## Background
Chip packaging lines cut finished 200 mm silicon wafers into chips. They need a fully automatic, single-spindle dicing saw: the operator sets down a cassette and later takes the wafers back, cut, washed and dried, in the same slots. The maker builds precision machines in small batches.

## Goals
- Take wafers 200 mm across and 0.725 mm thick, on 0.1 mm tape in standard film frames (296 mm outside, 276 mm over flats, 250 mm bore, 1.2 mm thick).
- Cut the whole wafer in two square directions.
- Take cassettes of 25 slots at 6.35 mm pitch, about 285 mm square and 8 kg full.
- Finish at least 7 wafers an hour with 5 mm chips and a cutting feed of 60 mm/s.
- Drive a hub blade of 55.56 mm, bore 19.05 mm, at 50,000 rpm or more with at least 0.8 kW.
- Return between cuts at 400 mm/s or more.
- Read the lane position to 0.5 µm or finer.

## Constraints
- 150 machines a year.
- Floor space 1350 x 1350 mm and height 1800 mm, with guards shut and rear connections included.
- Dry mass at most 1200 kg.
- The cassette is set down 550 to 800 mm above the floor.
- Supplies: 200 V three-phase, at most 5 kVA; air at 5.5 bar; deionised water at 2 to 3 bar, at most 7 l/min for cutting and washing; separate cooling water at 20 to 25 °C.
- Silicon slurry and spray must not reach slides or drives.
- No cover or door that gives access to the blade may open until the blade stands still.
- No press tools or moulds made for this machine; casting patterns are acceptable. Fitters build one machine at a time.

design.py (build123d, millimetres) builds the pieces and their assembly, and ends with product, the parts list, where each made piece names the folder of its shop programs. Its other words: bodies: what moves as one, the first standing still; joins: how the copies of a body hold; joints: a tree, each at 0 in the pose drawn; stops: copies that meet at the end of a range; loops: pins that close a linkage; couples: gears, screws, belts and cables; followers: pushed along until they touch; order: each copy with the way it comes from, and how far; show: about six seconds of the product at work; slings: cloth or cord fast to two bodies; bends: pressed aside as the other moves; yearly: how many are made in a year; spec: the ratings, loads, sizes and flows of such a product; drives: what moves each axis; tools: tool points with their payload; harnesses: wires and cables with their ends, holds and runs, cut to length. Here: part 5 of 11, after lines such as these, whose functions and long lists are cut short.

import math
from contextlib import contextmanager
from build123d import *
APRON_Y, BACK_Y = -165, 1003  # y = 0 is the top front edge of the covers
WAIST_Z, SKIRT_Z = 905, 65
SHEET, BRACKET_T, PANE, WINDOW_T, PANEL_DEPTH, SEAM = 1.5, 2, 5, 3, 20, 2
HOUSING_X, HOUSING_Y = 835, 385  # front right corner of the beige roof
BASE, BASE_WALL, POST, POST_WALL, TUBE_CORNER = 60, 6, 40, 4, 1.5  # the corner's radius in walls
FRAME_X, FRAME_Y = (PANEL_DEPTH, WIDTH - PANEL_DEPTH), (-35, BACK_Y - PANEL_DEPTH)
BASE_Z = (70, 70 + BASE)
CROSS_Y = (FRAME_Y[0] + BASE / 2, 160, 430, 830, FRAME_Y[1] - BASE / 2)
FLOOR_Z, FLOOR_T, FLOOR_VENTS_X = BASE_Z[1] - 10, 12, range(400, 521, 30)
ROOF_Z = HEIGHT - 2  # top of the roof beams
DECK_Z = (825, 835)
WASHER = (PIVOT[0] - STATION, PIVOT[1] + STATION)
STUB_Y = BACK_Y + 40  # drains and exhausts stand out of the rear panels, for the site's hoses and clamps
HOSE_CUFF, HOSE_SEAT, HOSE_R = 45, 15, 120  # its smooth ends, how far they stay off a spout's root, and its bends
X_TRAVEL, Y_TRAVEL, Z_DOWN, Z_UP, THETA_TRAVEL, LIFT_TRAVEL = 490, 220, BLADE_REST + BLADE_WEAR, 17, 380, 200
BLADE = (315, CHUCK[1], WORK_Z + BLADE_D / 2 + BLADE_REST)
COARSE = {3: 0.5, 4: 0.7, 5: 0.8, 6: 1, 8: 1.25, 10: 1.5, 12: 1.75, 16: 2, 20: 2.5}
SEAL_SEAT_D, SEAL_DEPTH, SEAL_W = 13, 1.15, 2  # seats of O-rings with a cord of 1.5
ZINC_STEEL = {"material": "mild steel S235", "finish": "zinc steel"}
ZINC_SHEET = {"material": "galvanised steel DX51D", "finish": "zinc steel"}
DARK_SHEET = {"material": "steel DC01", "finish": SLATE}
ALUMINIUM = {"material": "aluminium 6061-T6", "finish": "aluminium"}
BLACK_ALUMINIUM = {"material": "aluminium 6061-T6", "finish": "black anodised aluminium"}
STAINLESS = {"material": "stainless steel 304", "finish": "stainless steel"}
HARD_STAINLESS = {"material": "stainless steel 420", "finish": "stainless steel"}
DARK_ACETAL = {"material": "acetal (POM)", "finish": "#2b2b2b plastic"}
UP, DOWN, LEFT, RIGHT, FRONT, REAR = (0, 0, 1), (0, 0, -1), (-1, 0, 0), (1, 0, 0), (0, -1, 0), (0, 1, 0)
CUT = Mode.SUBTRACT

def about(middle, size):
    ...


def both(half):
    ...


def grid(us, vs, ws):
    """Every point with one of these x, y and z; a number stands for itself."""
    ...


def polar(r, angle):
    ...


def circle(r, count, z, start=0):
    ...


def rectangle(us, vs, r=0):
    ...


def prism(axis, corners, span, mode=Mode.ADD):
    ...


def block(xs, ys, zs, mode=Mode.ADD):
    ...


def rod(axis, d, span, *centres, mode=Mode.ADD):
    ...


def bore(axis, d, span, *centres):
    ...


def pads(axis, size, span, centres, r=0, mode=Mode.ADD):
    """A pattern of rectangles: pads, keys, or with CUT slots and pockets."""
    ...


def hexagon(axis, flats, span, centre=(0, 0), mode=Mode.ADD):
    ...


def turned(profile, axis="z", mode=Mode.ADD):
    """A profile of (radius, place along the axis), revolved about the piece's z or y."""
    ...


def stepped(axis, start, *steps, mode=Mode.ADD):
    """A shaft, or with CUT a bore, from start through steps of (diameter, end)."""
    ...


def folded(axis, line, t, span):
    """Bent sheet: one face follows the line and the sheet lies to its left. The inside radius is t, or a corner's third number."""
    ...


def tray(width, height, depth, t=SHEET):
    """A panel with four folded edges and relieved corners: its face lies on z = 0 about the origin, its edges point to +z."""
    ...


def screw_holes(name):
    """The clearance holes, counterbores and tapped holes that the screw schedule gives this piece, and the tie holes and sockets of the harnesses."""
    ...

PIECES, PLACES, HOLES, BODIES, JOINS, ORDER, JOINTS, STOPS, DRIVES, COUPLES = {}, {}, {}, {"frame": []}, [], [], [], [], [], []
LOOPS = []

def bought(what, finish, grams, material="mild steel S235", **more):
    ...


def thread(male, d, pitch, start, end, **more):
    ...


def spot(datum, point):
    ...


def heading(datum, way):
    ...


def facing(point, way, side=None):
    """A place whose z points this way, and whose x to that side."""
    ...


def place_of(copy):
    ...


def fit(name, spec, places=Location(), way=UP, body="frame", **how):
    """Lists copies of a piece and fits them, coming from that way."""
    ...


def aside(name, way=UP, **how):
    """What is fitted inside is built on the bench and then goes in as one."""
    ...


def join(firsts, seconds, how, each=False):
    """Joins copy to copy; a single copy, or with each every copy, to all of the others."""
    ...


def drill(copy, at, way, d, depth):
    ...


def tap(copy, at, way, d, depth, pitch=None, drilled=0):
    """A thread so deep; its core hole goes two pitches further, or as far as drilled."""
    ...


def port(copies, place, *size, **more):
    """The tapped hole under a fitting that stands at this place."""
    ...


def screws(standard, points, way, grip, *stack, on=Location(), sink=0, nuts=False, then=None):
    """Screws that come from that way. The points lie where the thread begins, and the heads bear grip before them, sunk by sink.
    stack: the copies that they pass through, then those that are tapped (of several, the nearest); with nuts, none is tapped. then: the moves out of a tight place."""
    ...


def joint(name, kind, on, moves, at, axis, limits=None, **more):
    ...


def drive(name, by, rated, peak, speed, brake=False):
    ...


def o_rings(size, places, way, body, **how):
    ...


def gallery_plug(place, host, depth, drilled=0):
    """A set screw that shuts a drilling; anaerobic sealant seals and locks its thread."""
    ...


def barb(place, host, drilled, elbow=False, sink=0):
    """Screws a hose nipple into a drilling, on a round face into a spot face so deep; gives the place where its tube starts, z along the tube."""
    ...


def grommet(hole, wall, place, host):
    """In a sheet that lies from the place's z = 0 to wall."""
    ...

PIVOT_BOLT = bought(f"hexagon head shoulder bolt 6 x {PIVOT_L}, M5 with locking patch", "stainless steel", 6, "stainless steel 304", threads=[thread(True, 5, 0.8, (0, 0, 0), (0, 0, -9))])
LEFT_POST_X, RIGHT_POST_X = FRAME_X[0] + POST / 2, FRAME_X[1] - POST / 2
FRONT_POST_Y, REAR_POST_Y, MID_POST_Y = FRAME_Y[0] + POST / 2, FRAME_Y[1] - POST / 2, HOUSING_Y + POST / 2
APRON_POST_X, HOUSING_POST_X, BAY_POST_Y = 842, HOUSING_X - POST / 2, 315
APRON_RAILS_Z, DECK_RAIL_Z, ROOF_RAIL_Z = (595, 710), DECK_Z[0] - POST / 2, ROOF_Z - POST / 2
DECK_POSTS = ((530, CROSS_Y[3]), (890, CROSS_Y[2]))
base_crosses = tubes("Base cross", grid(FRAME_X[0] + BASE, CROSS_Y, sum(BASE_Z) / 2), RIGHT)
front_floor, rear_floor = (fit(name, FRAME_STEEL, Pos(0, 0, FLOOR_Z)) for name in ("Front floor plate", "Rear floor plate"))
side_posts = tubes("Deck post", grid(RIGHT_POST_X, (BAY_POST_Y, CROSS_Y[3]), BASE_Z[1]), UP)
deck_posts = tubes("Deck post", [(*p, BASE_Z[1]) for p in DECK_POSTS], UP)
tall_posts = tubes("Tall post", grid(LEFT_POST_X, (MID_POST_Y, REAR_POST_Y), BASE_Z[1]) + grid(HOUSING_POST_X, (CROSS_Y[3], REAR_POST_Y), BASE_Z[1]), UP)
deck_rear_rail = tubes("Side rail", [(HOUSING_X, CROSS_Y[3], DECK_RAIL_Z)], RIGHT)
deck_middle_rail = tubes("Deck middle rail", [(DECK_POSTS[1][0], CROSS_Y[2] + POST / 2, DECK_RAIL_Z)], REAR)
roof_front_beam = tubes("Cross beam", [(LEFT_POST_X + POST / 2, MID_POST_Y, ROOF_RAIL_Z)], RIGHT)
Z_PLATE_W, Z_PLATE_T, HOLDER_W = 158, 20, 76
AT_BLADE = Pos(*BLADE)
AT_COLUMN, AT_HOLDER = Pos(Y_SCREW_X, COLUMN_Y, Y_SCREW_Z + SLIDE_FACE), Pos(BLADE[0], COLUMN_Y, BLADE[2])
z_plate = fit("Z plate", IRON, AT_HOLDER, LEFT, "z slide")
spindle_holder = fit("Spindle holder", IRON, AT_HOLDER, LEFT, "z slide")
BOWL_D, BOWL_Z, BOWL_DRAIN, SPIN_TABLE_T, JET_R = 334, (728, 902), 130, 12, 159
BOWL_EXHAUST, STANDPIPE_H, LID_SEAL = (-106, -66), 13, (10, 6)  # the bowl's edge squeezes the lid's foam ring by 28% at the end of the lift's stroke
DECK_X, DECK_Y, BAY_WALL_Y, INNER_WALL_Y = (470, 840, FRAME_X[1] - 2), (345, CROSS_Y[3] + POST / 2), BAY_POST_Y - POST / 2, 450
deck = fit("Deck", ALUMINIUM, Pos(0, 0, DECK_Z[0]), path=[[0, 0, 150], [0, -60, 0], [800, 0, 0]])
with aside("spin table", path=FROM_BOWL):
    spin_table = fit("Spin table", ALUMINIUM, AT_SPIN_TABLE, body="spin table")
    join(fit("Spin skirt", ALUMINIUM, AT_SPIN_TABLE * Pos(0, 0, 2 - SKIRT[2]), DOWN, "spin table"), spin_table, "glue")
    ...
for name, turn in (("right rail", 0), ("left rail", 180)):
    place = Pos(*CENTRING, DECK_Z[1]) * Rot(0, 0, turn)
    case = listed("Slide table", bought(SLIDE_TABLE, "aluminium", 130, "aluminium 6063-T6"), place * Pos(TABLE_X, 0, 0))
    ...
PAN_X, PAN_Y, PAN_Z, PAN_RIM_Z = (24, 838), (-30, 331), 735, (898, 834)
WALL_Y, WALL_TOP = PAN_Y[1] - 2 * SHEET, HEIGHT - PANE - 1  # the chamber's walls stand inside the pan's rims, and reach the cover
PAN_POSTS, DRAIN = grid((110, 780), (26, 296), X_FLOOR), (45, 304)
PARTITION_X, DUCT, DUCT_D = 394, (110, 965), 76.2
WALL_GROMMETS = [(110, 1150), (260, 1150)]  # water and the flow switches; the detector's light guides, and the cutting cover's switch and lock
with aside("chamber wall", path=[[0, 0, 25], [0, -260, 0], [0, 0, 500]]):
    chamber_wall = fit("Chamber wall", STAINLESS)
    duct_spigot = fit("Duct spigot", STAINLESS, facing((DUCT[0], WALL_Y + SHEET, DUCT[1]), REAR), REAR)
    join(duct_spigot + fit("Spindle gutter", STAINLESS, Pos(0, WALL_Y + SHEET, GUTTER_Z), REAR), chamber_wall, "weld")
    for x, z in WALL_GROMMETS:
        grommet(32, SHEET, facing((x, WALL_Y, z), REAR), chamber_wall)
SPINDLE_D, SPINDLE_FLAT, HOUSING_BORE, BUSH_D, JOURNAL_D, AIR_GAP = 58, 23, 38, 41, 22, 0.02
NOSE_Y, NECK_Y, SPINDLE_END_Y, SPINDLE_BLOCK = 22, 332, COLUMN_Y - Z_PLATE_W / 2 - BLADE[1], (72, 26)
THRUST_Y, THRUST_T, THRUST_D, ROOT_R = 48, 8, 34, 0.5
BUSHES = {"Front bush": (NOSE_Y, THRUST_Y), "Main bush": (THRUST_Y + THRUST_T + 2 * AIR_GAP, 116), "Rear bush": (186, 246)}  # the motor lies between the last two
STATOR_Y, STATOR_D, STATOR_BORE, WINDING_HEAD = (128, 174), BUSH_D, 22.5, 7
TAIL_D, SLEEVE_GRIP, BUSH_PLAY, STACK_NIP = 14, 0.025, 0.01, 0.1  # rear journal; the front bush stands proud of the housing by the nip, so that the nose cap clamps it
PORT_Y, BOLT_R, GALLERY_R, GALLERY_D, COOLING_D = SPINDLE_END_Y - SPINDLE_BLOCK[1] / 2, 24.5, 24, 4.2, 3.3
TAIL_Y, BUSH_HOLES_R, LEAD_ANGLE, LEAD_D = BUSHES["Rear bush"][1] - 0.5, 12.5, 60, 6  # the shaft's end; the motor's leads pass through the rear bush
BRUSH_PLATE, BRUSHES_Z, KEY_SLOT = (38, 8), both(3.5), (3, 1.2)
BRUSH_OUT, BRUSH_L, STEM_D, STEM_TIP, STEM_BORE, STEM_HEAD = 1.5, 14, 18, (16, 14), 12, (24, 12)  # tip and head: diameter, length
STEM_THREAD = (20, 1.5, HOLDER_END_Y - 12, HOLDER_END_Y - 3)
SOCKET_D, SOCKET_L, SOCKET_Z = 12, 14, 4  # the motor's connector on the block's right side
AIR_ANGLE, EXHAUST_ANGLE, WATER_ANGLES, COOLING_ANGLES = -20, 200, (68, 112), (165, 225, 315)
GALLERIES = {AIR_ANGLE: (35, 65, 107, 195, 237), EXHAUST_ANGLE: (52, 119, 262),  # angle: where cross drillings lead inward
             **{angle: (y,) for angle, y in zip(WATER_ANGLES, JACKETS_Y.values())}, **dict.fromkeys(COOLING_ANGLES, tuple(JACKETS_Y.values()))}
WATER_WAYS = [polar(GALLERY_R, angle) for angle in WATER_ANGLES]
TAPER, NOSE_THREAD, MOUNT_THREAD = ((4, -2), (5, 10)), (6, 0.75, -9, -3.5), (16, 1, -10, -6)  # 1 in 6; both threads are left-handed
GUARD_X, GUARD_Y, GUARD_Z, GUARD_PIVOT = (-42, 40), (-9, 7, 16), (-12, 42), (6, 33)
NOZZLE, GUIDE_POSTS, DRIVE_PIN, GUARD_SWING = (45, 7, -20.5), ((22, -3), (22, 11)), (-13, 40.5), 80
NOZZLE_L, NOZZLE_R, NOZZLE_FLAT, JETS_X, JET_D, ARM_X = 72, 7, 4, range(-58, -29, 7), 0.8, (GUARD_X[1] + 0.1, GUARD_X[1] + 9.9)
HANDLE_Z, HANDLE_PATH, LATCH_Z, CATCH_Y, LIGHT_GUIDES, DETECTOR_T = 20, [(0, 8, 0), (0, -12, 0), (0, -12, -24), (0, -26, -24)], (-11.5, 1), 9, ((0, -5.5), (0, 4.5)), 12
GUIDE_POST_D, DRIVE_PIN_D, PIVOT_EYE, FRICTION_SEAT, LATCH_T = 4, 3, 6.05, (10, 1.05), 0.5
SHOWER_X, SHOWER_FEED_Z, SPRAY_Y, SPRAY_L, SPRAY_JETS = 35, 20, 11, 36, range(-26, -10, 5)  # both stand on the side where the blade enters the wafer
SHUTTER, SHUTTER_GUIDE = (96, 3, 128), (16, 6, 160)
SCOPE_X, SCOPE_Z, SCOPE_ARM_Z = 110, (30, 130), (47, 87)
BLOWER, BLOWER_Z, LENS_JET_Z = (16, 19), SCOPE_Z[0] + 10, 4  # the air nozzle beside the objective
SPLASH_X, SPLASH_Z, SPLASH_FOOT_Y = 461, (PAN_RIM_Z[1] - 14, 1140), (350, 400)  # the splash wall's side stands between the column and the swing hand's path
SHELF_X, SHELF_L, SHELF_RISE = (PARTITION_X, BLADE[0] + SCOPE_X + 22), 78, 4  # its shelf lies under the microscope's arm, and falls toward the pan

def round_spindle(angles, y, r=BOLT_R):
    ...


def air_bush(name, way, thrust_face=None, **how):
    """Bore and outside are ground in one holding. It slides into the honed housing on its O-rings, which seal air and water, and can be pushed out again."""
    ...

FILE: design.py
def make_splash_wall():
    """Shuts the Y axis off from the wet side, from the chamber's wall to the inner wall, and hangs inside the pan's rim.
    The microscope's arm runs through its notch; the tongue from that notch is folded back over rail and scale, and leads the arm's drips to the pan."""
    face, deck_top = WALL_Y - 1, DECK_Z[1]
    sill, lintel = BLADE[2] + SCOPE_ARM_Z[0] - Z_DOWN - 36, BLADE[2] + SCOPE_ARM_Z[1] + Z_UP + 28
    with BuildPart() as wall:
        folded("z", [(PARTITION_X, face), (SPLASH_X + SHEET, face), (SPLASH_X + SHEET, INNER_WALL_Y - 1)], SHEET, SPLASH_Z)
        block((SPLASH_X - 2, DECK_X[0]), (face, INNER_WALL_Y), (SPLASH_Z[0], deck_top + 4), CUT)
        folded("y", [(SPLASH_X, deck_top + 10), (SPLASH_X, deck_top), (DECK_X[0] + 16, deck_top)], SHEET, SPLASH_FOOT_Y)
        block((PARTITION_X, SHELF_X[1] + SHEET), (face, face + SHEET), (sill - 4, lintel), CUT)
        folded("x", [(face + SHELF_L, sill + SHELF_RISE), (face, sill), (face, sill - 10)], SHEET, SHELF_X)
        screw_holes("Splash wall")
    return wall.part


def left_thread(male, d, pitch, start, end):
    """The blade turns clockwise seen from the front, so its drag tightens these."""
    return thread(male, d, pitch, (0, start, 0), (0, end, 0), left=True)


def on_spindle(y, x=0, z=0):
    return AT_BLADE * Pos(x, y, z)


def on_housing(angle, y):
    return AT_BLADE * facing(*round_spindle([angle], y, SPINDLE_D / 2), *round_spindle([angle], 0, 1))


with aside("spindle", path=[[0, -150, 0], [0, 0, 8], [0, -100, 0], [0, 0, 400]]):
    spindle_housing = fit("Spindle housing", HARD_STAINLESS, AT_BLADE, body="z slide")
    for angle, stations in GALLERIES.items():  # the cross drillings are deburred in their undercuts, and plugged; the housing is then flushed
        for y in stations:
            gallery_plug(on_housing(angle, y), spindle_housing, 11)
    for point in round_spindle(COOLING_ANGLES, NECK_Y, GALLERY_R):
        gallery_plug(AT_BLADE * facing(point, REAR), spindle_housing, 5)
    with aside("stator", REAR, travel=230):
        stator = fit("Spindle stator", {"material": "electrical steel NO20", "finish": "steel"}, on_spindle(STATOR_Y[0]), body="z slide")
        winding = fit("Stator winding", {"material": "copper winding", "finish": "copper"}, on_spindle(STATOR_Y[0]), body="z slide", in_place="wound")
        AT_THERMISTOR = AT_BLADE * facing(*round_spindle([0], STATOR_Y[1] + WINDING_HEAD + 0.5, 15), REAR)
        join(fit("Thermistor", bought("PTC thermistor 120 C for motor windings", "black plastic", 0.1, "PBT-GF30"), AT_THERMISTOR, REAR, "z slide"), winding, "glue")
    join(stator + winding, spindle_housing + stator, "glue")
    rear_bush = air_bush("Rear bush", REAR, travel=160)
    brush_plate = fit("Brush plate", {"material": "brass C360", "finish": "brass"}, on_spindle(BUSHES["Rear bush"][1]), REAR, "z slide")
    screws("ISO4762 M3x10", round_spindle((0, 180), BUSHES["Rear bush"][1], BUSH_HOLES_R + 1), REAR, BRUSH_PLATE[1] - 3.2, brush_plate, rear_bush, on=AT_BLADE, sink=3.2)
    at_key = on_housing(90, BUSHES["Rear bush"][1] + BRUSH_PLATE[1] / 2)  # this screw's tip keys the plate, and with it the rear bush
    screws("ISO4762 M3x10", [(0, 0, -3.2)], UP, 0, spindle_housing, on=at_key, sink=3.2)
    drill(brush_plate[0], at_key.position, heading(at_key, DOWN), 3.1, 14)
    air_bush("Main bush", FRONT, BUSHES["Main bush"][0])
    fit("Thrust spacer", HARD_STAINLESS, on_spindle(THRUST_Y), FRONT, "z slide")
    with aside("rotor", FRONT, travel=370):  # balanced in two planes to G0.4 before it goes in
        spindle_shaft = fit("Spindle shaft", {**HARD_STAINLESS, "threads": [left_thread(True, *NOSE_THREAD)]}, AT_BLADE, body="spindle")
        magnet = fit("Rotor magnet", bought("Sm2Co17 ring magnet 18.6 x 14.5 x 46 for 350 C, 1.05 T, ground, magnetised across", "steel", 41, "magnet SmCo"), on_spindle(STATOR_Y[0]), REAR, "spindle", travel=125)
        rotor_sleeve = fit("Rotor sleeve", {"material": "titanium grade 5", "finish": "steel"}, on_spindle(STATOR_Y[0]), REAR, "spindle", travel=125)
        join(magnet, spindle_shaft, "glue")
        join(rotor_sleeve, magnet, "press")
    air_bush("Front bush", FRONT, THRUST_Y)
    nose_cap = fit("Nose cap", STAINLESS, AT_BLADE, FRONT, "z slide")  # it clamps front bush, spacer and main bush against the housing's shoulder
    screws("ISO4762 M3x10", round_spindle((-45, 90, 225), NOSE_Y + STACK_NIP), FRONT, 2.8 + STACK_NIP, nose_cap, spindle_housing, on=AT_BLADE, sink=3.2)
    sealed = (AIR_ANGLE, *WATER_ANGLES)
    o_rings("4x1", [AT_BLADE * facing(p, REAR) for p in round_spindle(sealed, NECK_Y + 0.4, GALLERY_R)], REAR, "z slide")
    spindle_block = fit("Spindle block", STAINLESS, AT_BLADE, REAR, "z slide")
    for angle in (*sealed, EXHAUST_ANGLE):
        mouth, back = (spot(AT_BLADE, *round_spindle([angle], y, GALLERY_R)) for y in (NECK_Y, SPINDLE_END_Y))
        drill(spindle_block[0], mouth, REAR, 3.6, PORT_Y - NECK_Y if angle in WATER_ANGLES else 25)
        if angle in sealed:
            drill(spindle_block[0], mouth, REAR, 6, 0.8)
        if angle not in WATER_ANGLES:
            drill(spindle_block[0], back, FRONT, 7, 32)
        if angle == AIR_ANGLE:
            drill(spindle_block[0], back, FRONT, SEAL_SEAT_D, SEAL_DEPTH)
            o_rings("10x1.5", facing(back, FRONT) * Pos(0, 0, SEAL_DEPTH / 2), REAR, "z slide")
    screws("ISO4762 M4x50", round_spindle((45, 135, 250, 290), NECK_Y), REAR, 42, spindle_block, spindle_housing, on=AT_BLADE, sink=12)
    AT_SOCKET, MOTOR_CONNECTOR = AT_BLADE * facing((SPINDLE_BLOCK[0] / 2, PORT_Y, SOCKET_Z), RIGHT, DOWN), "push-pull connector with angled plug, IP67, five poles and earth, 250 V 6 A"
    drill(spindle_block[0], AT_SOCKET.position, LEFT, SOCKET_D, 28)
    fit("Motor socket", bought(MOTOR_CONNECTOR, "chrome", 8, "brass C360"), AT_SOCKET, RIGHT, "z slide", travel=20)
    at_grub = AT_BLADE * facing((SPINDLE_BLOCK[0] / 2 - 5, SPINDLE_END_Y, SOCKET_Z), REAR)
    port(spindle_block, at_grub, 3, 8, drilled=9)
    fit("Set screw M3x4", {"bought": "ISO4026 M3x4", **STAINLESS}, at_grub * Pos(0, 0, (SOCKET_D - 0.1 - SPINDLE_BLOCK[1]) / 2 + 4), REAR, "z slide", travel=10)
for side in both(1):
    screws("ISO4762 M5x40", grid(26 * side, SPINDLE_END_Y, both(26)), FRONT, SPINDLE_BLOCK[1], spindle_block, spindle_holder, on=AT_BLADE, then=[(20 * side, 0, 0), (0, 0, 400)])


def elbow(tube, place, body="frame"):
    what = bought(f"push-in elbow for tube {tube}, M8 x 1", "white plastic", tube - 1, "PBT-GF30", threads=[thread(True, 8, 1, (0, 0, 0), (0, 0, -7))])
    fit(f"Elbow {tube}", what, place, heading(place, UP), body, travel=10)


SPINDLE_PORTS = [on_spindle(PORT_Y, x, SPINDLE_BLOCK[0] / 2) for x, _ in WATER_WAYS]  # water in, water out
for tube, place in zip((8, 6), SPINDLE_PORTS):
    port(spindle_block, place, 8, 9, 1, 17)
    elbow(tube, place, "z slide")
AT_STEM, AIR_PORT, at_exhaust = (AT_HOLDER * facing((x, Z_PLATE_W / 2, z), REAR, RIGHT) for x, z in ((0, 0), polar(GALLERY_R, AIR_ANGLE), polar(GALLERY_R, EXHAUST_ANGLE)))
for place in (AIR_PORT, at_exhaust):
    port(spindle_holder, place, 8, 9, 1, Z_PLATE_W)
elbow(8, AIR_PORT, "z slide")
port(spindle_holder, AT_STEM, STEM_THREAD[0], 15, STEM_THREAD[1], Z_PLATE_W)
fit("Silencer", bought("sintered exhaust silencer M8 x 1", "bronze", 9, "sintered bronze", threads=[thread(True, 8, 1, (0, 0, 0), (0, 0, -7))]), at_exhaust, REAR, "z slide", travel=10)
with aside("brushes", REAR, travel=310):
    brush_stem = fit("Brush stem", {**ALUMINIUM, "threads": [thread(True, *STEM_THREAD[:2], *grid(0, STEM_THREAD[2:], 0))]}, AT_BLADE, body="z slide")
    for z in BRUSHES_Z:
        port(brush_stem, AT_BLADE * facing((0, TAIL_Y + BRUSH_OUT, z), FRONT), 5, BRUSH_L - 3, drilled=BRUSH_L + 4)
    fit("Carbon brush", bought("sprung carbon brush 3 in an insulated M5 holder with a push-on terminal", "black plastic", 0.5, "bakelite", threads=[thread(True, 5, COARSE[5], (0, 0, BRUSH_OUT), (0, 0, BRUSH_L - 3))]),
        [AT_BLADE * facing((0, TAIL_Y, z), REAR) for z in BRUSHES_Z], FRONT, "z slide", travel=16)
    AT_BRUSH_SOCKET = AT_STEM * Pos(0, 0, STEM_HEAD[1])
    join(fit("Brush socket", bought("push-pull connector 12, two poles 30 V", "chrome", 9, "brass C360"), AT_BRUSH_SOCKET, REAR, "z slide", travel=12), brush_stem, "glue")

AT_SHUTTER = Pos(BLADE[0], WALL_Y, BLADE[2])
shutter = fit("Splash shutter", DARK_ACETAL, AT_SHUTTER * Pos(0, -0.1, 0), FRONT, "shutter", travel=180)
shutter_guides = fit("Shutter guide", STAINLESS, [AT_SHUTTER * Pos(0, 0, (Z_UP - Z_DOWN) / 2) * Rot(0, turn, 0) * Pos(SHUTTER[0] / 2 + 0.3, 0, 0) for turn in (0, 180)], FRONT, travel=20)
for guide in shutter_guides:
    screws("ISO4762 M4x8", grid(6, 0, both(45)), REAR, SHEET, chamber_wall, [guide], on=place_of(guide))
joint("shutter", "slide", "frame", "shutter", spot(AT_SHUTTER, (0, -1, 0)), UP, (-Z_DOWN - 2, Z_UP + 2), lifts_off=True)  # it hangs on the spindle
LOOPS.append({"type": "slot", "between": ["shutter", "z slide"], "at": list(spot(AT_SHUTTER, (0, -1, 0))), "axis": list(RIGHT), "along": list(REAR)})  # the spindle slides through its eye and carries it up and down

with aside("blade guard", FRONT):
    guard_body = fit("Guard body", STAINLESS, AT_BLADE, body="z slide")
    for name, place in (("Blade nozzle", on_spindle(NOZZLE[1], NOZZLE[0])), ("Shower nozzle", on_spindle(0, SHOWER_X)), ("Spray nozzle", on_spindle(SPRAY_Y, SHOWER_X) * Rot(0, 0, -90))):
        join(fit(name, STAINLESS, place, DOWN, "z slide"), guard_body, "solder")  # silver brazed by torch
    SHOWER_PORT = barb(AT_BLADE * facing((SHOWER_X, GUARD_Y[2], SHOWER_FEED_Z), REAR, LEFT), guard_body, GUARD_Y[2] + 2, elbow=True)
    join(fit("Guide post", {"bought": "ISO2338 4x36", **STAINLESS}, [on_spindle(y, x, GUARD_Z[1] - 10) for x, y in GUIDE_POSTS], UP, "z slide"), guard_body, "press")
    NOZZLE_PORTS = [barb(AT_BLADE * facing((NOZZLE[0], GUARD_Y[2], 6.5), REAR, (-1, 0, 1)), guard_body, 9, elbow=True)]
screws("ISO4762 M4x16", round_spindle((40, 140), NOSE_Y + STACK_NIP), FRONT, 10.5 + STACK_NIP, guard_body, nose_cap, spindle_housing, on=AT_BLADE, sink=4.5)
fit("Blade mount", {**HARD_STAINLESS, "threads": [left_thread(True, *MOUNT_THREAD)]}, AT_BLADE, FRONT, "spindle")
fit("Mount nut", {**HARD_STAINLESS, "threads": [left_thread(False, *NOSE_THREAD)]}, AT_BLADE, FRONT, "spindle")
fit("Hub blade", bought("diamond hub blade 55.56 x 0.06, bore 19.05", "aluminium", 17, "aluminium 7075-T6"), AT_BLADE, FRONT, "spindle")
fit("Blade nut", {**HARD_STAINLESS, "threads": [left_thread(False, *MOUNT_THREAD)]}, AT_BLADE, FRONT, "spindle")
with aside("nozzle arm", path=[[3, 0, 0], [0, -100, 0]]):
    guard_arm = fit("Guard arm", STAINLESS, AT_BLADE, body="guard arm")
    join(fit("Front nozzle", STAINLESS, on_spindle(-NOZZLE[1], NOZZLE[0]), DOWN, "guard arm") + fit("Guard handle", STAINLESS, on_spindle(-17, NOZZLE[0], HANDLE_Z), FRONT, "guard arm"),
         guard_arm, "solder")  # silver brazed by torch
    latch_spring = fit("Latch spring", {"material": "stainless spring steel 301", "finish": "stainless steel", "flexible": True}, AT_BLADE, RIGHT, "guard arm")
    screws("ISO7380 M3x6", grid(ARM_X[1], -13.3, about(sum(LATCH_Z) / 2, 6)), RIGHT, LATCH_T, latch_spring, guard_arm, on=AT_BLADE)
    NOZZLE_PORTS.append(barb(AT_BLADE * facing((ARM_X[1], -NOZZLE[1], 8), RIGHT, REAR), guard_arm, 7, elbow=True))
    drive_pin = fit("Drive pin", {"bought": "ISO2338 3x20", **STAINLESS}, AT_BLADE * facing((GUARD_X[1] + 9.9, *DRIVE_PIN), LEFT), RIGHT, "guard arm")
    join(drive_pin, guard_arm, "press")
port(guard_body, AT_BLADE * facing((GUARD_X[1], *GUARD_PIVOT), RIGHT), 5, 10.5)
o_rings("6x1.5", AT_BLADE * facing((ARM_X[1] - FRICTION_SEAT[1] + SEAL_DEPTH / 2, *GUARD_PIVOT), RIGHT), RIGHT, "z slide", travel=5)  # under the pivot's head: its friction keeps the arm open
fit("Pivot bolt", PIVOT_BOLT, AT_BLADE * facing((GUARD_X[1], *GUARD_PIVOT), RIGHT), body="z slide", path=[[19.5, 0, 0], [0, 0, 350]])
detector = fit("Breakage detector", BLACK_ALUMINIUM, AT_BLADE, UP, "detector")
join(fit("Light guide", bought("side-view optical fibre head 2.15", "stainless steel", 1.5, "stainless steel 304"), [on_spindle(y, x) for x, y in LIGHT_GUIDES], UP, "detector"), detector, "glue")
AT_FIBRE_AMPLIFIER = Pos(WALL_GROMMETS[1][0], MID_POST_Y, ROOF_Z - POST) * Rot(0, 180, 0)
fibre_amplifier = fit("Fibre amplifier", bought("fibre-optic sensor unit 24 V 1 W", "black plastic", 35, "PC-ABS"), AT_FIBRE_AMPLIFIER, DOWN, travel=20)
screws("ISO4762 M3x10", grid(both(18), 0, 0), UP, 3, fibre_amplifier, roof_front_beam, on=AT_FIBRE_AMPLIFIER)
with aside("microscope", path=[[0, -180, 0], [0, 0, 400]]):
    scope_arm = fit("Microscope arm", BLACK_ALUMINIUM, on_spindle(0, SCOPE_X), body="z slide")
    scope_foot = fit("Microscope foot", BLACK_ALUMINIUM, AT_BLADE, REAR, "z slide")
    levels = (SCOPE_ARM_Z[0] + 10, SCOPE_ARM_Z[1] - 10)
    screws("ISO4762 M6x25", grid(SCOPE_X, SPINDLE_END_Y - 20, levels), REAR, 13, scope_foot, scope_arm, on=AT_BLADE, sink=7)
    scope_body = fit("Microscope body", BLACK_ALUMINIUM, on_spindle(0, SCOPE_X), FRONT, "z slide")
    screws("ISO4762 M4x50", grid(about(SCOPE_X, 20), 25, levels), FRONT, 42, scope_body, scope_arm, on=AT_BLADE, sink=8)
    tap(scope_body[0], spot(AT_BLADE, (SCOPE_X, 0, SCOPE_Z[0])), UP, 20, 7, 0.75)
    tap(scope_body[0], spot(AT_BLADE, (SCOPE_X, 0, SCOPE_Z[1])), DOWN, 25.4, 6, 0.794)  # C mount
    fit("Objective", bought("microscope objective 7.5x with coaxial and ring LED lights 24 V 3 W", "#18191b paint", 50, "aluminium 6061-T6", threads=[thread(True, 20, 0.75, (0, 0, 0), (0, 0, 5))]),
        on_spindle(0, SCOPE_X, SCOPE_Z[0]), DOWN, "z slide")
    fit("Camera", bought("CCD camera 12 V 2 W, C mount", "#18191b paint", 60, "aluminium 6061-T6", threads=[thread(True, 25.4, 0.794, (0, 0, 0), (0, 0, -4))]),
        on_spindle(0, SCOPE_X, SCOPE_Z[1]), UP, "z slide")
    at_blower = on_spindle(BLOWER[1], SCOPE_X + BLOWER[0])
    join(fit("Air nozzle", STAINLESS, at_blower * facing((0, 0, 0), UP, (*BLOWER, 0)), DOWN, "z slide"), scope_body, "glue")
    BLOWER_PORT = barb(at_blower * facing((0, 25 - BLOWER[1], BLOWER_Z), REAR), scope_body, 9)
    arm_cover = fit("Arm cover", STAINLESS, on_spindle(0, SCOPE_X), UP, "z slide")
    screws("ISO7380 M4x10", grid(SCOPE_X - 15, (100, 290), levels[0]), LEFT, SHEET, arm_cover, scope_arm, on=AT_BLADE)
screws("ISO4762 M6x25", grid(HOLDER_W / 2 + Z_PLATE_T / 2, SPINDLE_END_Y, (SCOPE_ARM_Z[0] + 7, SCOPE_ARM_Z[1] - 7)), FRONT, 13, scope_foot, z_plate, on=AT_BLADE, sink=7)
splash_wall = fit("Splash wall", STAINLESS, path=[[0, 0, 8], [56, 0, 0], [0, 0, 40], [0, -70, 0], [0, 0, 400]])
screws("ISO7380 M4x10", grid(DECK_X[0] + 9, about(sum(SPLASH_FOOT_Y) / 2, 34), DECK_Z[1]), UP, SHEET, splash_wall, deck)

joint("spindle", "hinge", "z slide", "spindle", spot(AT_BLADE, (0, 86, 0)), REAR)
drive("spindle", stator + magnet, 0.16, 0.25, 50000 * 6)  # the inverter's limit, well below the shaft's first critical speed as estimated, which is still to be measured
joint("guard arm", "hinge", "z slide", "guard arm", spot(AT_BLADE, (NOZZLE[0], *GUARD_PIVOT)), LEFT, (0, GUARD_SWING), holds_by=latch_spring + guard_body)
STOPS += [{"joint": "guard arm", "at": at, "between": guard_arm + guard_body} for at in (0, GUARD_SWING)]
joint("detector", "slide", "z slide", "detector", spot(AT_BLADE, (*GUIDE_POSTS[0], GUARD_Z[1])), UP, (0, 13), lifts_off=True)


# ================================================================ driver bay at the rear right
DRIVER_X, DRIVER_Y, DRIVER_T = (870, FRAME_X[1] - 2), (CROSS_Y[3] + POST / 2, FRAME_Y[1]), 2.5
DRIVER_WALL_Y = DRIVER_Y[0] + DRIVER_T
INVERTER, INVERTER_AT = (145, 120, 360), (1068, 586)
STEP_DRIVER, STEP_DRIVERS_AT = (150, 110, 34), grid(1030, DRIVER_WALL_Y, range(152, 270, 37))
CONTACTOR_AT, EARTH_BAR_AT, EARTH_BAR_T = (955, 330), (905, DRIVER_WALL_Y + 75, 205), 10
EARTH_SCREWS, TOOTHED_WASHER = grid(0, EARTH_BAR_T, range(32, -33, -16)), (4.3, 8, 0.5)
LOOM_D, TIE_R, TIE_EYE, TIE_FOOT = 24, 13, 32, 6.5
LOOM_TIES = grid(HOUSING_POST_X + 5 + TIE_EYE, REAR_POST_Y - POST / 2 - TIE_R, range(490, 761, 90))
BAY_GROMMET, POWER_GROMMET = (1095, DRIVER_Y[0], 335), (955, DRIVER_Y[0], 425)
DRIVER_SOCKETS, LUG_T = {"supply": ("Mini-Fit 2x2", 35), "motor": ("Mini-Fit 2x4", 65), "command": ("Micro-Fit 2x4", 95)}, 0.8


def make_driver_bay():
    with BuildPart() as bay:
        folded("z", [(DRIVER_X[0], DRIVER_Y[0] + 20), (DRIVER_X[0], DRIVER_Y[0]), (DRIVER_X[1], DRIVER_Y[0]), (DRIVER_X[1], DRIVER_Y[1]), (DRIVER_X[1] - 18, DRIVER_Y[1])],
               DRIVER_T, (BASE_Z[1] + 1, WAIST_Z - DRIVER_T))
        pads("y", (70, 22), (DRIVER_Y[0], DRIVER_WALL_Y), [(1105, 850)], 6, CUT)  # cables to the deck
        screw_holes("Driver bay")
    return bay.part


def make_driver_bay_top():
    with BuildPart() as top:
        folded("x", [(DRIVER_Y[1], WAIST_Z - 55), (DRIVER_Y[1], WAIST_Z), (DRIVER_Y[0], WAIST_Z)], DRIVER_T, (HOUSING_X + SEAM, DRIVER_X[1]))
        for xs, depth in (((950, 1075), 16), ((1125, DRIVER_X[1]), 16), ((DRIVER_X[1] - 19, DRIVER_X[1]), 0)):
            block(xs, (DRIVER_Y[1] - 2 * DRIVER_T, DRIVER_Y[1]), (WAIST_Z - 60, WAIST_Z - depth), CUT)
        screw_holes("Driver bay top")
    return top.part


def make_strike_plate():
    with BuildPart() as plate:
        prism("y", rectangle(both(22), (-26, 8), 2), (0, 2))
        screw_holes("Strike plate")
    return plate.part


def make_spindle_inverter():
    w, d, h = INVERTER
    with BuildPart() as inverter:
        block(both(w / 2), (0, d), both(h / 2))
        block(both(w / 2), (0, 2), both(h / 2 + 22))
        pads("z", (4, 40), (h / 2 - 2, h / 2), grid(range(-60, 61, 10), (32, 88), 0), mode=CUT)  # louvres
        block((30, 50), (d, d + 2), (-20, 75))  # clear cover over the setting switches
        rod("y", 7, (d + 2, d + 4), (40, -13), (40, 68))
        block(both(50), (20, 70), (-h / 2 - 14, -h / 2))  # terminals
        screw_holes("Spindle inverter")
    return inverter.part


def make_stepper_driver():
    w, d, h = STEP_DRIVER
    with BuildPart() as driver:
        block(both(w / 2), (0, d), both(h / 2))
        block(both(w / 2 + 12), (0, 2), both(h / 2))
        pads("y", (3, 16), (d - 2, d), grid(range(-60, 61, 8), 0, 0), mode=CUT)
        pads("x", (24, 13), (w / 2, w / 2 + 6), grid([y for _, y in DRIVER_SOCKETS.values()], 0, 0))
        screw_holes("Stepper driver")
    return driver.part


def make_contactor():
    with BuildPart() as contactor:
        block(both(27), (0, 4), both(40))
        block(both(27), (4, 60), both(30))
        block(both(22), (60, 80), both(14))
        screw_holes("Contactor")
    return contactor.part


def make_earth_bar():
    with BuildPart() as bar:
        block(both(8), (0, EARTH_BAR_T), both(60))
        screw_holes("Earth bar")
    return bar.part


def make_toothed_washer():
    inside, outside, t = TOOTHED_WASHER
    with BuildPart() as washer:
        with BuildSketch():
            Circle(outside / 2)
            Circle(inside / 2, mode=CUT)
            with PolarLocations(outside / 2, 8):
                Rectangle(2, 1, mode=CUT)
        extrude(amount=t)
    return washer.part


def make_earth_bracket():
    with BuildPart() as bracket:
        depth = EARTH_BAR_AT[1] - DRIVER_WALL_Y
        folded("z", [(-28, 0), (-12, 0), (-12, depth - DRIVER_T), (10, depth - DRIVER_T)], DRIVER_T, both(62))
        screw_holes("Earth bracket")
    return bracket.part


def make_cable_tie():
    """Drawn tight round the loom; its head has a barbed foot for a hole in the post."""
    with BuildPart() as tie:
        turned(rectangle((LOOM_D / 2, TIE_R), both(2.3)))
        block((-TIE_R - 4, 3 - TIE_R), (TIE_R - 6, TIE_R), both(4.5))
        block((-TIE_EYE - 5, -TIE_R), (TIE_R - 2, TIE_R), both(4.5))
        rod("y", TIE_FOOT + 0.08, (TIE_R, TIE_R + POST_WALL + 2), (-TIE_EYE, 0))  # its barbs
    return tie.part


def on_wall(name, spec, places, holes, wall, grip=2, way=REAR, standard="ISO4762 M4x8"):
    """Units screwed to a plate by the ears on their backs, which lie on their y = 0."""
    units = fit(name, spec, places, way, travel=150)
    screws(standard, [spot(place, p) for place in places for p in holes], way, grip, units, wall)
    return units

with aside("driver bay", REAR, travel=200):
    driver_bay = fit("Driver bay", DARK_SHEET)
    driver_bay_top = fit("Driver bay top", DARK_SHEET)
    earth_bracket = fit("Earth bracket", DARK_SHEET, Pos(EARTH_BAR_AT[0], DRIVER_WALL_Y, EARTH_BAR_AT[2]), REAR, travel=150)
    join(driver_bay_top + earth_bracket, driver_bay, "weld")
    for point in (BAY_GROMMET, POWER_GROMMET):
        grommet(32, DRIVER_T, facing(point, REAR), driver_bay)
screws("ISO4762 M5x16", grid(RIGHT_POST_X, DRIVER_Y[0], (180, 360)), REAR, DRIVER_T, driver_bay, side_posts, then=[(-60, 200, 0)])
screws("ISO4762 M5x16", grid((900, 975), DRIVER_Y[0], DECK_RAIL_Z), REAR, DRIVER_T, driver_bay, deck_rear_rail)
on_wall("Spindle inverter", bought("spindle inverter 200 V three-phase 1.5 kVA, 1000 Hz, limit set to 50000 rpm", "#16191c paint", 6500), [Pos(INVERTER_AT[0], DRIVER_WALL_Y, INVERTER_AT[1])],
        grid(both(45), 0, (-INVERTER[2] / 2 - 18, INVERTER[2] / 2 + 12)), driver_bay)
on_wall("Stepper driver", bought("five-phase microstep driver 100 V 1.4 A with a brake output", "#2b2c36 paint", 700), [Pos(*p) for p in STEP_DRIVERS_AT], [(-81, 0, -11), (81, 0, 11)], driver_bay)
on_wall("Contactor", bought("contactor four-pole 20 A with auxiliary contact, coil 24 V", "#d9d8cc plastic", 380, "PA6-GF30"), [Pos(CONTACTOR_AT[0], DRIVER_WALL_Y, CONTACTOR_AT[1])],
        [(-18, 0, -35), (18, 0, 35)], driver_bay, 4)
earth_bar = on_wall("Earth bar", {"material": "brass C360", "finish": "brass"}, [Pos(*EARTH_BAR_AT)], grid(0, 0, both(52)), earth_bracket, EARTH_BAR_T, standard="ISO4762 M4x16")
fit("Toothed washer", bought("toothed lock washer DIN 6797 A 4.3", "zinc steel", 0.1, "spring steel"), [Pos(*EARTH_BAR_AT) * facing(p, REAR) for p in EARTH_SCREWS], REAR)
screws("ISO7380 M4x10", EARTH_SCREWS, REAR, TOOTHED_WASHER[2] + LUG_T, earth_bar, on=Pos(*EARTH_BAR_AT))  # each takes one ring lug
for point in EARTH_SCREWS:  # tapped through
    tap(earth_bar[0], spot(Pos(*EARTH_BAR_AT), point), FRONT, 4, EARTH_BAR_T + 0.5)
on_wall("Strike plate", {"material": "steel DC01", "finish": "#b9a84a paint"}, [Pos(1100, DRIVER_Y[1], 872)], grid(both(14), 0, 0), driver_bay_top)
ties = fit("Cable tie", bought("push-mount cable tie 4.6 x 120 for a hole of 6.5", "white plastic", 1.5, "PA6"), [Pos(*p) for p in LOOM_TIES], path=[(0, -8, 0), (TIE_EYE, 0, 0), (0, 100, 0)])
for x, y, z in LOOM_TIES:
    drill(tall_posts[3], (x - TIE_EYE, y + TIE_R, z), REAR, TIE_FOOT, POST_WALL)
join(ties, tall_posts[3:], "press")


# ================================================================ power plate, transformer and air plate
POWER_X, POWER_Y, POWER_Z = DECK_POSTS[1][0] + POST / 2, (CROSS_Y[2] - 14, 752), (178, DECK_Z[0] - 6)
POWER_FLANGE, RISER_TIES_Z = 40, (750, 520, 300)
SHELF_W, SHELF_Y, SHELF_Z = 184, (470, 742), 170  # the power plate's foot, to which the harnesses are tied
BRIDGE_X, BRIDGE_Y, BRIDGE_Z = 1120, (480, 735), (376, 396)  # takes the pull of the cables off the servo amplifiers' plugs
AIR_X, AIR_Y, AIR_TOP, AIR_TAPS, PLATE_T = 250, (470, 762), 410, ((10, 10), (50, 10), (50, 35)), 3
TRANSFORMER, TRANSFORMER_AT = (220, 170, 200), (672, 690, FLOOR_Z)
FAN, FAN_HOLES, FAN_AT = (120, 25), 105, (TRANSFORMER_AT[0], CROSS_Y[3] - 18, BASE_Z[1] + 76)  # draws air over the transformer toward the rear vent
INLET_Y, MAINS_INLET, UNION_X = FRAME_Y[1] - 8, (740, 250), 100
BREAKER_AT, BREAKER_FRONT, HOOD = (MAINS_INLET[0], BACK_Y - 80, 560), 52, (160, 235)  # the breaker's front lies in a window of the rear panel; heights of the transformer's hood
BREAKER_EARS = INLET_Y - BREAKER_AT[1]  # it is let into the inlet plate, which covers its terminals
UNION_TUBES = {"water": 10, "air": 10, "coolant in": 8, "coolant out": 6}
UNIONS_Z = {"water": 290, "air": 340, "coolant in": 450, "coolant out": 500}
INLET_PLATES = {"Service plate": (FRAME_X[0] + POST, UNION_X + 25, (265, 525)), "Inlet plate": (HOUSING_X - POST, MAINS_INLET[0] - 75, (MAINS_INLET[1] - 45, BREAKER_AT[2] + 90))}  # post's face, free edge, heights
UNIT_PITCH = 15  # of the valves' stations
UNITS = {  # catalogue name, finish, grams, (width, depth, height), places on the plate (y, z)
    "Main breaker": ("earth leakage breaker three-pole 20 A 30 mA, lockable", "#d9d8cc plastic", 800, (75, 70, 130), []),
    "Standstill monitor": ("safety relay 24 V 3 W that senses a motor's standstill by its back voltage, two channels", "#d6b422 plastic", 350, (45, 110, 90), [(565, 690)]),
    "Brake resistor": ("braking resistor 100 ohm 80 W in an aluminium case, with thermal cut-out", "aluminium", 250, (40, 20, 130), [(500, 690)]),
    "Mains filter": ("mains filter three-phase 250 V 20 A", "zinc steel", 1800, (120, 70, 130), [(660, 690)]),
    "Servo amplifier": ("servo amplifier 200 V 400 W with braking resistor 40 W", "#2b2c36 paint", 1200, (55, 150, 160), [(520, 490), (600, 490), (680, 490)]),
    "Power supply": ("switching power supply 24 V 300 W", "aluminium", 1700, (200, 100, 90), [(600, 315)]),
    "Terminal strip": ("40 two-tier terminal blocks 4 mm2 on a rail 35, with bridges and a fuse in each live core of a branch", "#8b8e90 plastic", 450, (240, 45, 40), [(605, 212)]),
    "Valve manifold": ("manifold of nine 5/2 solenoid valves 24 V 1 W", "#d9d8cc plastic", 900, (160, 70, 50), [(560, 180)]),
    "Ejector block": ("vacuum manifold: two ejectors with switches, four supply and release valves 24 V 1 W", "#d9d8cc plastic", 500, (80, 90, 50), [(700, 180)]),
    "Water valves": ("three 2/2 solenoid valves 24 V 3 W for pure water, on one block", "#d9d8cc plastic", 450, (60, 50, 50), [(710, 290)]),
}


def make_power_plate():
    with BuildPart() as plate:
        folded("z", [(POWER_X + POWER_FLANGE, POWER_Y[1]), (POWER_X, POWER_Y[1]), (POWER_X, POWER_Y[0])], PLATE_T, POWER_Z)
        folded("y", [(POWER_X, POWER_Z[0]), (POWER_X, SHELF_Z), (POWER_X + SHELF_W, SHELF_Z)], PLATE_T, SHELF_Y)
        screw_holes("Power plate")
    return plate.part


def make_tie_bridge():
    (front, back), root = BRIDGE_Y, POWER_X + PLATE_T
    with BuildPart() as bridge:
        folded("z", [(root, front), (BRIDGE_X, front), (BRIDGE_X, back), (root, back)], PLATE_T, BRIDGE_Z)
        screw_holes("Tie bridge")
    return bridge.part


def make_air_plate():
    with BuildPart() as plate:
        folded("y", [(AIR_X, AIR_TOP), (AIR_X, FLOOR_Z), (AIR_X + 60, FLOOR_Z)], PLATE_T, AIR_Y)
        screw_holes("Air plate")
    return plate.part


def make_unit(name):
    """A cased unit with an ear above and below; the harnesses give it its sockets, terminals and ports."""
    w, d, h = UNITS[name][3]
    count = w // UNIT_PITCH
    with BuildPart() as unit:
        prism("y", rectangle(both(w / 2), both(h / 2), 2), (0, d))
        if name in ("Valve manifold", "Ejector block", "Water valves"):  # stations side by side
            pads("y", (1, h), (12, d), grid([UNIT_PITCH * (k - count / 2) for k in range(1, count)], 0, 0), mode=CUT)
            bore("y", 4, (d - 2, d), *grid([UNIT_PITCH * (k - (count - 1) / 2) for k in range(count)], 0, 0))
        if name == "Terminal strip":  # its rail 35
            pads("y", (w, h), (2, 8), grid(0, both((h + 35) / 2), 0), mode=CUT)
        if name in ("Servo amplifier", "Power supply"):  # cooling slots
            for side in both(1):
                pads("x", (4, h - 30), about(side * w / 2, 8), grid(range(15, d - 10, 10), 0, 0), mode=CUT)
            block(both(18), (d - 1, d), (8, 22), CUT)  # display
        if name == "Main breaker":  # its toggle
            block(both(w / 2), (d, d + 6), both(BREAKER_FRONT / 2))
            prism("x", [(d + 6, -8), (d + 24, 6), (d + 22, 12), (d + 6, 8)], both(6))
        ears = BREAKER_EARS if name == "Main breaker" else 0
        block(both(w / 2 - 4), (ears, ears + 2), both(h / 2 + 14))
        screw_holes(name)
    return unit.part


def make_air_filter_set():
    with BuildPart() as filters:
        block(both(110), (0, 2), (0, 62))
        prism("z", rectangle(both(110), (2, 58), 4), (0, 44))
        for x, length in zip(range(-81, 82, 54), (95, 95, 95, 50)):  # three bowls and the regulator's knob
            rod("z", 44, (-length, 0), (x, 31))
            rod("z", 12, (-length - 10, 0), (x, 31))
        bore("x", 8, both(110), (31, 22))
        bore("x", UNION_TUBES["air"], (96, 110), (31, 22))
        for d, at in zip((6, 6, 4), AIR_TAPS):
            bore("x", d, (-110, -100), at)
        screw_holes("Air filter set")
    return filters.part


def make_transformer():
    w, d, h = TRANSFORMER
    with BuildPart() as transformer:
        block(both(w / 2), both(d / 2), (0, 4))
        block(both(w / 2), both(42), (4, h - 15))
        prism("z", rectangle(both(w / 3), both(d / 2), 30), (42, h - 53))
        block(both(60), both(18), (h - 15, h))
        folded("y", [(w / 2, HOOD[0]), (w / 2, HOOD[1]), (-w / 2, HOOD[1]), (-w / 2, HOOD[0])], SHEET, both(d / 2 + 8))  # keeps drips from the washer off winding and terminals
        screw_holes("Transformer")
    return transformer.part


def make_fan_bracket():
    foot = BASE_Z[1] - FAN_AT[2]
    with BuildPart() as bracket:
        folded("x", [(0, FAN[0] / 2 + 4), (0, foot), (32, foot)], BRACKET_T, both(FAN[0] / 2 + 4))
        bore("y", FAN[0] - 6, (0, BRACKET_T))
        screw_holes("Fan bracket")
    return bracket.part


def make_fan():
    size, depth = FAN
    with BuildPart() as fan:
        prism("y", rectangle(both(size / 2), both(size / 2), 6), (-depth, 0))
        turned(rectangle((21, size / 2 - 3), (-depth, 0)), "y", CUT)
        for strut in ((size, 5), (5, size)):  # they hold its hub
            pads("y", strut, (-3, 0), [(0, 0)])
        screw_holes("Fan")
    return fan.part


def make_inlet_plate(name):
    post, edge, heights = INLET_PLATES[name]
    with BuildPart() as plate:
        folded("z", [(post, INLET_Y - 30), (post, INLET_Y), (edge, INLET_Y)][::1 if edge < post else -1], PLATE_T, heights)
        if name == "Inlet plate":
            pads("y", [size + 1 for size in UNITS["Main breaker"][3][::2]], about(INLET_Y, 2 * PLATE_T), [BREAKER_AT[::2]], 2, CUT)
        screw_holes(name)
    return plate.part


def make_bulkhead_union(tube):
    with BuildPart() as union:
        stepped("z", -20, (14, -10), (16, 0), (15, 18))
        hexagon("z", 19, (0, 6))
        stepped("z", -20, (tube, -6), (tube - 2, 4), (tube, 18), mode=CUT)
    return union.part


def make_mains_inlet():
    with BuildPart() as inlet:
        stepped("z", -30, (43.6, 0), (68, 3), (46, 24))
        bore("z", 40, (4, 24))
        rod("z", 4, (4, 20), *circle(11, 4, 0, 45))
        screw_holes("Mains inlet")
    return inlet.part


def inlet_plate(name):
    post, edge, (low, high) = INLET_PLATES[name]
    plate = fit(name, ZINC_STEEL, way=REAR)
    screws("ISO4762 M5x16", grid(post, INLET_Y - 18, (low + 15, high - 15)), LEFT if edge < post else RIGHT, PLATE_T, plate, tall_posts, then=[(1.5 * (edge - post), 0, 0), (0, 100, 0)])
    return plate


def units(name, places, plate, way, ears=0):
    what, finish, grams, (w, _, h), _ = UNITS[name]
    on_wall(name, bought(what, finish, grams), places, [(s * (w / 2 - 12), ears, s * (h / 2 + 8)) for s in both(1)], plate, way=way)


def plate_units(names, x, way, plate):
    for name in names:
        units(name, [Pos(x, *p) * Rot(0, 0, -90 * way[0]) for p in UNITS[name][4]], plate, way)


with aside("power plate", path=[[12, 0, 0], [0, 52, -38], [400, 0, 0]]):
    power_plate = fit("Power plate", ZINC_STEEL)
    join(fit("Tie bridge", ZINC_STEEL, way=RIGHT), power_plate, "weld")
    for z in RISER_TIES_Z:  # for the ties round the post behind it
        drill(power_plate[0], (POWER_X, CROSS_Y[2] + POST / 2 + 3, z), RIGHT, 6, PLATE_T)
    plate_units(list(UNITS)[1:7], POWER_X + PLATE_T, RIGHT, power_plate)
screws("ISO4762 M5x16", grid(POWER_X, CROSS_Y[2], (200, 400)), RIGHT, PLATE_T, power_plate, deck_posts, then=[(0, -550, 0)])
screws("ISO4762 M5x16", [(POWER_X, 710, DECK_RAIL_Z)], RIGHT, PLATE_T, power_plate, deck_middle_rail, then=[(120, 0, 0), (0, 0, -60), (200, 0, 0)])
transformer = fit("Transformer", bought("transformer 200 to 100 V 3 kVA with thermal fuse and drip-proof hood", "#26282a paint", 30000), Pos(*TRANSFORMER_AT), path=[[0, 0, 15], [0, 420, 0]])
for side in both(1):
    screws("ISO4762 M6x12", grid(95 * side, both(68), 0), UP, 4, transformer, rear_floor, on=Pos(*TRANSFORMER_AT), then=[(25 * side, 0, 0), (0, 0, 315), (-25 * side, 0, 0), (0, 450, 0)])
with aside("air plate", path=[[0, 0, 15], [-350, 0, 0]]):
    air_plate = fit("Air plate", ZINC_STEEL)
    plate_units(list(UNITS)[7:9], AIR_X, LEFT, air_plate)
    plate_units(list(UNITS)[9:], AIR_X + PLATE_T, RIGHT, air_plate)
    on_wall("Air filter set", bought("air filter, two mist separators and regulator, 500 l/min, 10 bar", "#d9d8cc plastic", 1500, "aluminium 6061-T6"),
            [Pos(AIR_X, sum(AIR_Y) / 2, 340) * Rot(0, 0, 90)], grid(both(90), 0, 54), air_plate, way=LEFT)
screws("ISO4762 M6x12", grid(AIR_X + 35, (500, 730), FLOOR_Z), UP, PLATE_T, air_plate, rear_floor, then=[(0, 0, 40), (0, 550, 0)])
with aside("fan", path=[[0, 0, 5], [0, 250, 0]]):
    fan_bracket = fit("Fan bracket", ZINC_SHEET, Pos(*FAN_AT))
    fan = fit("Fan", bought("axial fan 120 x 25, 24 V 4 W", "black plastic", 170, "PBT-GF30"), Pos(*FAN_AT), FRONT)
    screws("ISO4762 M4x20", [(side, 0, side) for side in both(FAN_HOLES / 2)], FRONT, FAN[1] - 10, fan, fan_bracket, on=Pos(*FAN_AT), sink=10)
screws("ISO4762 M5x16", grid(about(FAN_AT[0], 90), CROSS_Y[3], BASE_Z[1]), UP, 2, fan_bracket, base_crosses, then=[(0, 250, 0)])
service_plate, mains_plate = inlet_plate("Service plate"), inlet_plate("Inlet plate")
units("Main breaker", [Pos(*BREAKER_AT)], mains_plate, REAR, BREAKER_EARS)
UNION_PLACES = [facing((UNION_X, INLET_Y, z), REAR) for z in UNIONS_Z.values()]
for place, tube in zip(UNION_PLACES, UNION_TUBES.values()):
    port(service_plate, place, 16, PLATE_T, 1)
    fit("Bulkhead union" + f" {tube}" * (tube != 10), bought(f"push-in bulkhead union for tube {tube}, M16 x 1", "stainless steel", 26, "stainless steel 316",
                                                             threads=[thread(True, 16, 1, (0, 0, 0), (0, 0, -10))]), place, REAR)
AT_MAINS_INLET = facing((MAINS_INLET[0], INLET_Y, MAINS_INLET[1]), REAR, UP)
drill(mains_plate[0], AT_MAINS_INLET.position, FRONT, 44, PLATE_T)
mains_inlet = fit("Mains inlet", bought("flanged mains inlet plug, locking, three poles and earth, 250 V 20 A", "black plastic", 110, "PA6"), AT_MAINS_INLET, REAR)
screws("ISO7380 M4x10", grid(both(29), 0, 0), UP, 3, mains_inlet, mains_plate, on=AT_MAINS_INLET)


# ================================================================ drain tank on its drip tray, at the rear below the bed
TRAY, TRAY_AT = (236, 210, 14), (285, 872, BASE_Z[1])
TANK, TANK_AT, TANK_WALL, TANK_LID_T = (130, 90, 100), (250, 880, BASE_Z[1] + SHEET), 5, 12
TANK_FACE_T, TANK_OUTLET, TANK_OUTLET_D, TANK_INLET, TANK_INLET_D = 8, (-28, 42), 40, (-42, -8), 38
TANK_PORTS, TANK_EJECTORS = [(-8, 18, 0), *grid((-8, 22, 52), -18, 0)], grid((20, 52), 18, 0)  # ejectors of the chuck and of the spin table
EJECTOR_H, EJECTOR_BRANCH = 98, (26, 68)  # the vacuum port: reach and height
DRAIN_OUTLET_X, OUTLET_Y, DRAIN_OUTLETS_Z = 490, 968, (165, 220)  # the washer's drain and exhaust
HOSE_ENDS = grid(DRAIN_OUTLET_X, OUTLET_Y - HOSE_SEAT, DRAIN_OUTLETS_Z)
AT_TANK_ELBOW, ELBOW_TAIL = Pos(*TANK_AT) * Pos(*TANK_INLET, TANK_WALL + TANK[2]) * Rot(0, 0, -15), (0, -35, 75)
AT_ELBOW_TAIL = AT_TANK_ELBOW * facing(ELBOW_TAIL, REAR, DOWN)
DRAIN_HOSES = {  # their corners. The pan drains into the tank, which breathes through the same hose into the exhausted chamber
    "Pan hose": [(*DRAIN, PAN_Z - HOSE_SEAT), (*DRAIN, 360), (145, 460, 325), *[spot(AT_ELBOW_TAIL, (0, 0, -z)) for z in (185, HOSE_SEAT)]],
    "Bowl hose": [*grid(WASHER[0] - BOWL_DRAIN, WASHER[1], (BOWL_Z[0] - HOSE_SEAT, 300)), (DRAIN_OUTLET_X, 640, DRAIN_OUTLETS_Z[0]), HOSE_ENDS[0]],
    "Exhaust hose": [*grid(WASHER[0] + BOWL_EXHAUST[0], WASHER[1] + BOWL_EXHAUST[1], (BOWL_Z[0] + STANDPIPE_H - HOSE_SEAT, 340)),
                     (430, 560, DRAIN_OUTLETS_Z[1]), (DRAIN_OUTLET_X, 770, DRAIN_OUTLETS_Z[1]), HOSE_ENDS[1]],
}
LEAK_CLIPS = ((190, 952, 0), (245, 952, 0), (300, 952, 0), (335, 940, 90))  # x, y, turn
LEAK_PLUG = (LEAK_CLIPS[0][0] - 9, LEAK_CLIPS[0][1] + 7, 205)  # the band's plug and socket meet here


def make_drip_tray():
    """Its corners are welded shut, but drawn open"""
    with BuildPart() as drip:
        tray(*TRAY)
        screw_holes("Drip tray")
    return drip.part


def make_tank_base():
    with BuildPart() as base:
        prism("z", rectangle(both(TANK[0] / 2 + 4), both(TANK[1] / 2 + 20), 2), (0, TANK_WALL))
        screw_holes("Tank base")
    return base.part


def make_tank_wall(name):
    """The tank parts the water from the air that the vacuum ejectors blow out."""
    with BuildPart() as wall:
        block(both(TANK[0] / 2), (-TANK_FACE_T, 0), (0, TANK[2]))
        if name == "Tank wall":
            bore("y", TANK_OUTLET_D, (-TANK_FACE_T, 0), (TANK_OUTLET[0], TANK_OUTLET[1] - TANK_WALL))
        screw_holes(name)
    return wall.part


def make_tank_end():
    with BuildPart() as end:
        block((-TANK_WALL, 0), both(TANK[1] / 2 - TANK_FACE_T), (0, TANK[2]))
    return end.part


def make_tank_outlet():
    """PVC pipe through the rear panel"""
    with BuildPart() as pipe:
        turned(rectangle((TANK_OUTLET_D / 2 - 3, TANK_OUTLET_D / 2 - 0.05), (0, STUB_Y - TANK_AT[1] - TANK[1] / 2 + TANK_FACE_T)))
    return pipe.part
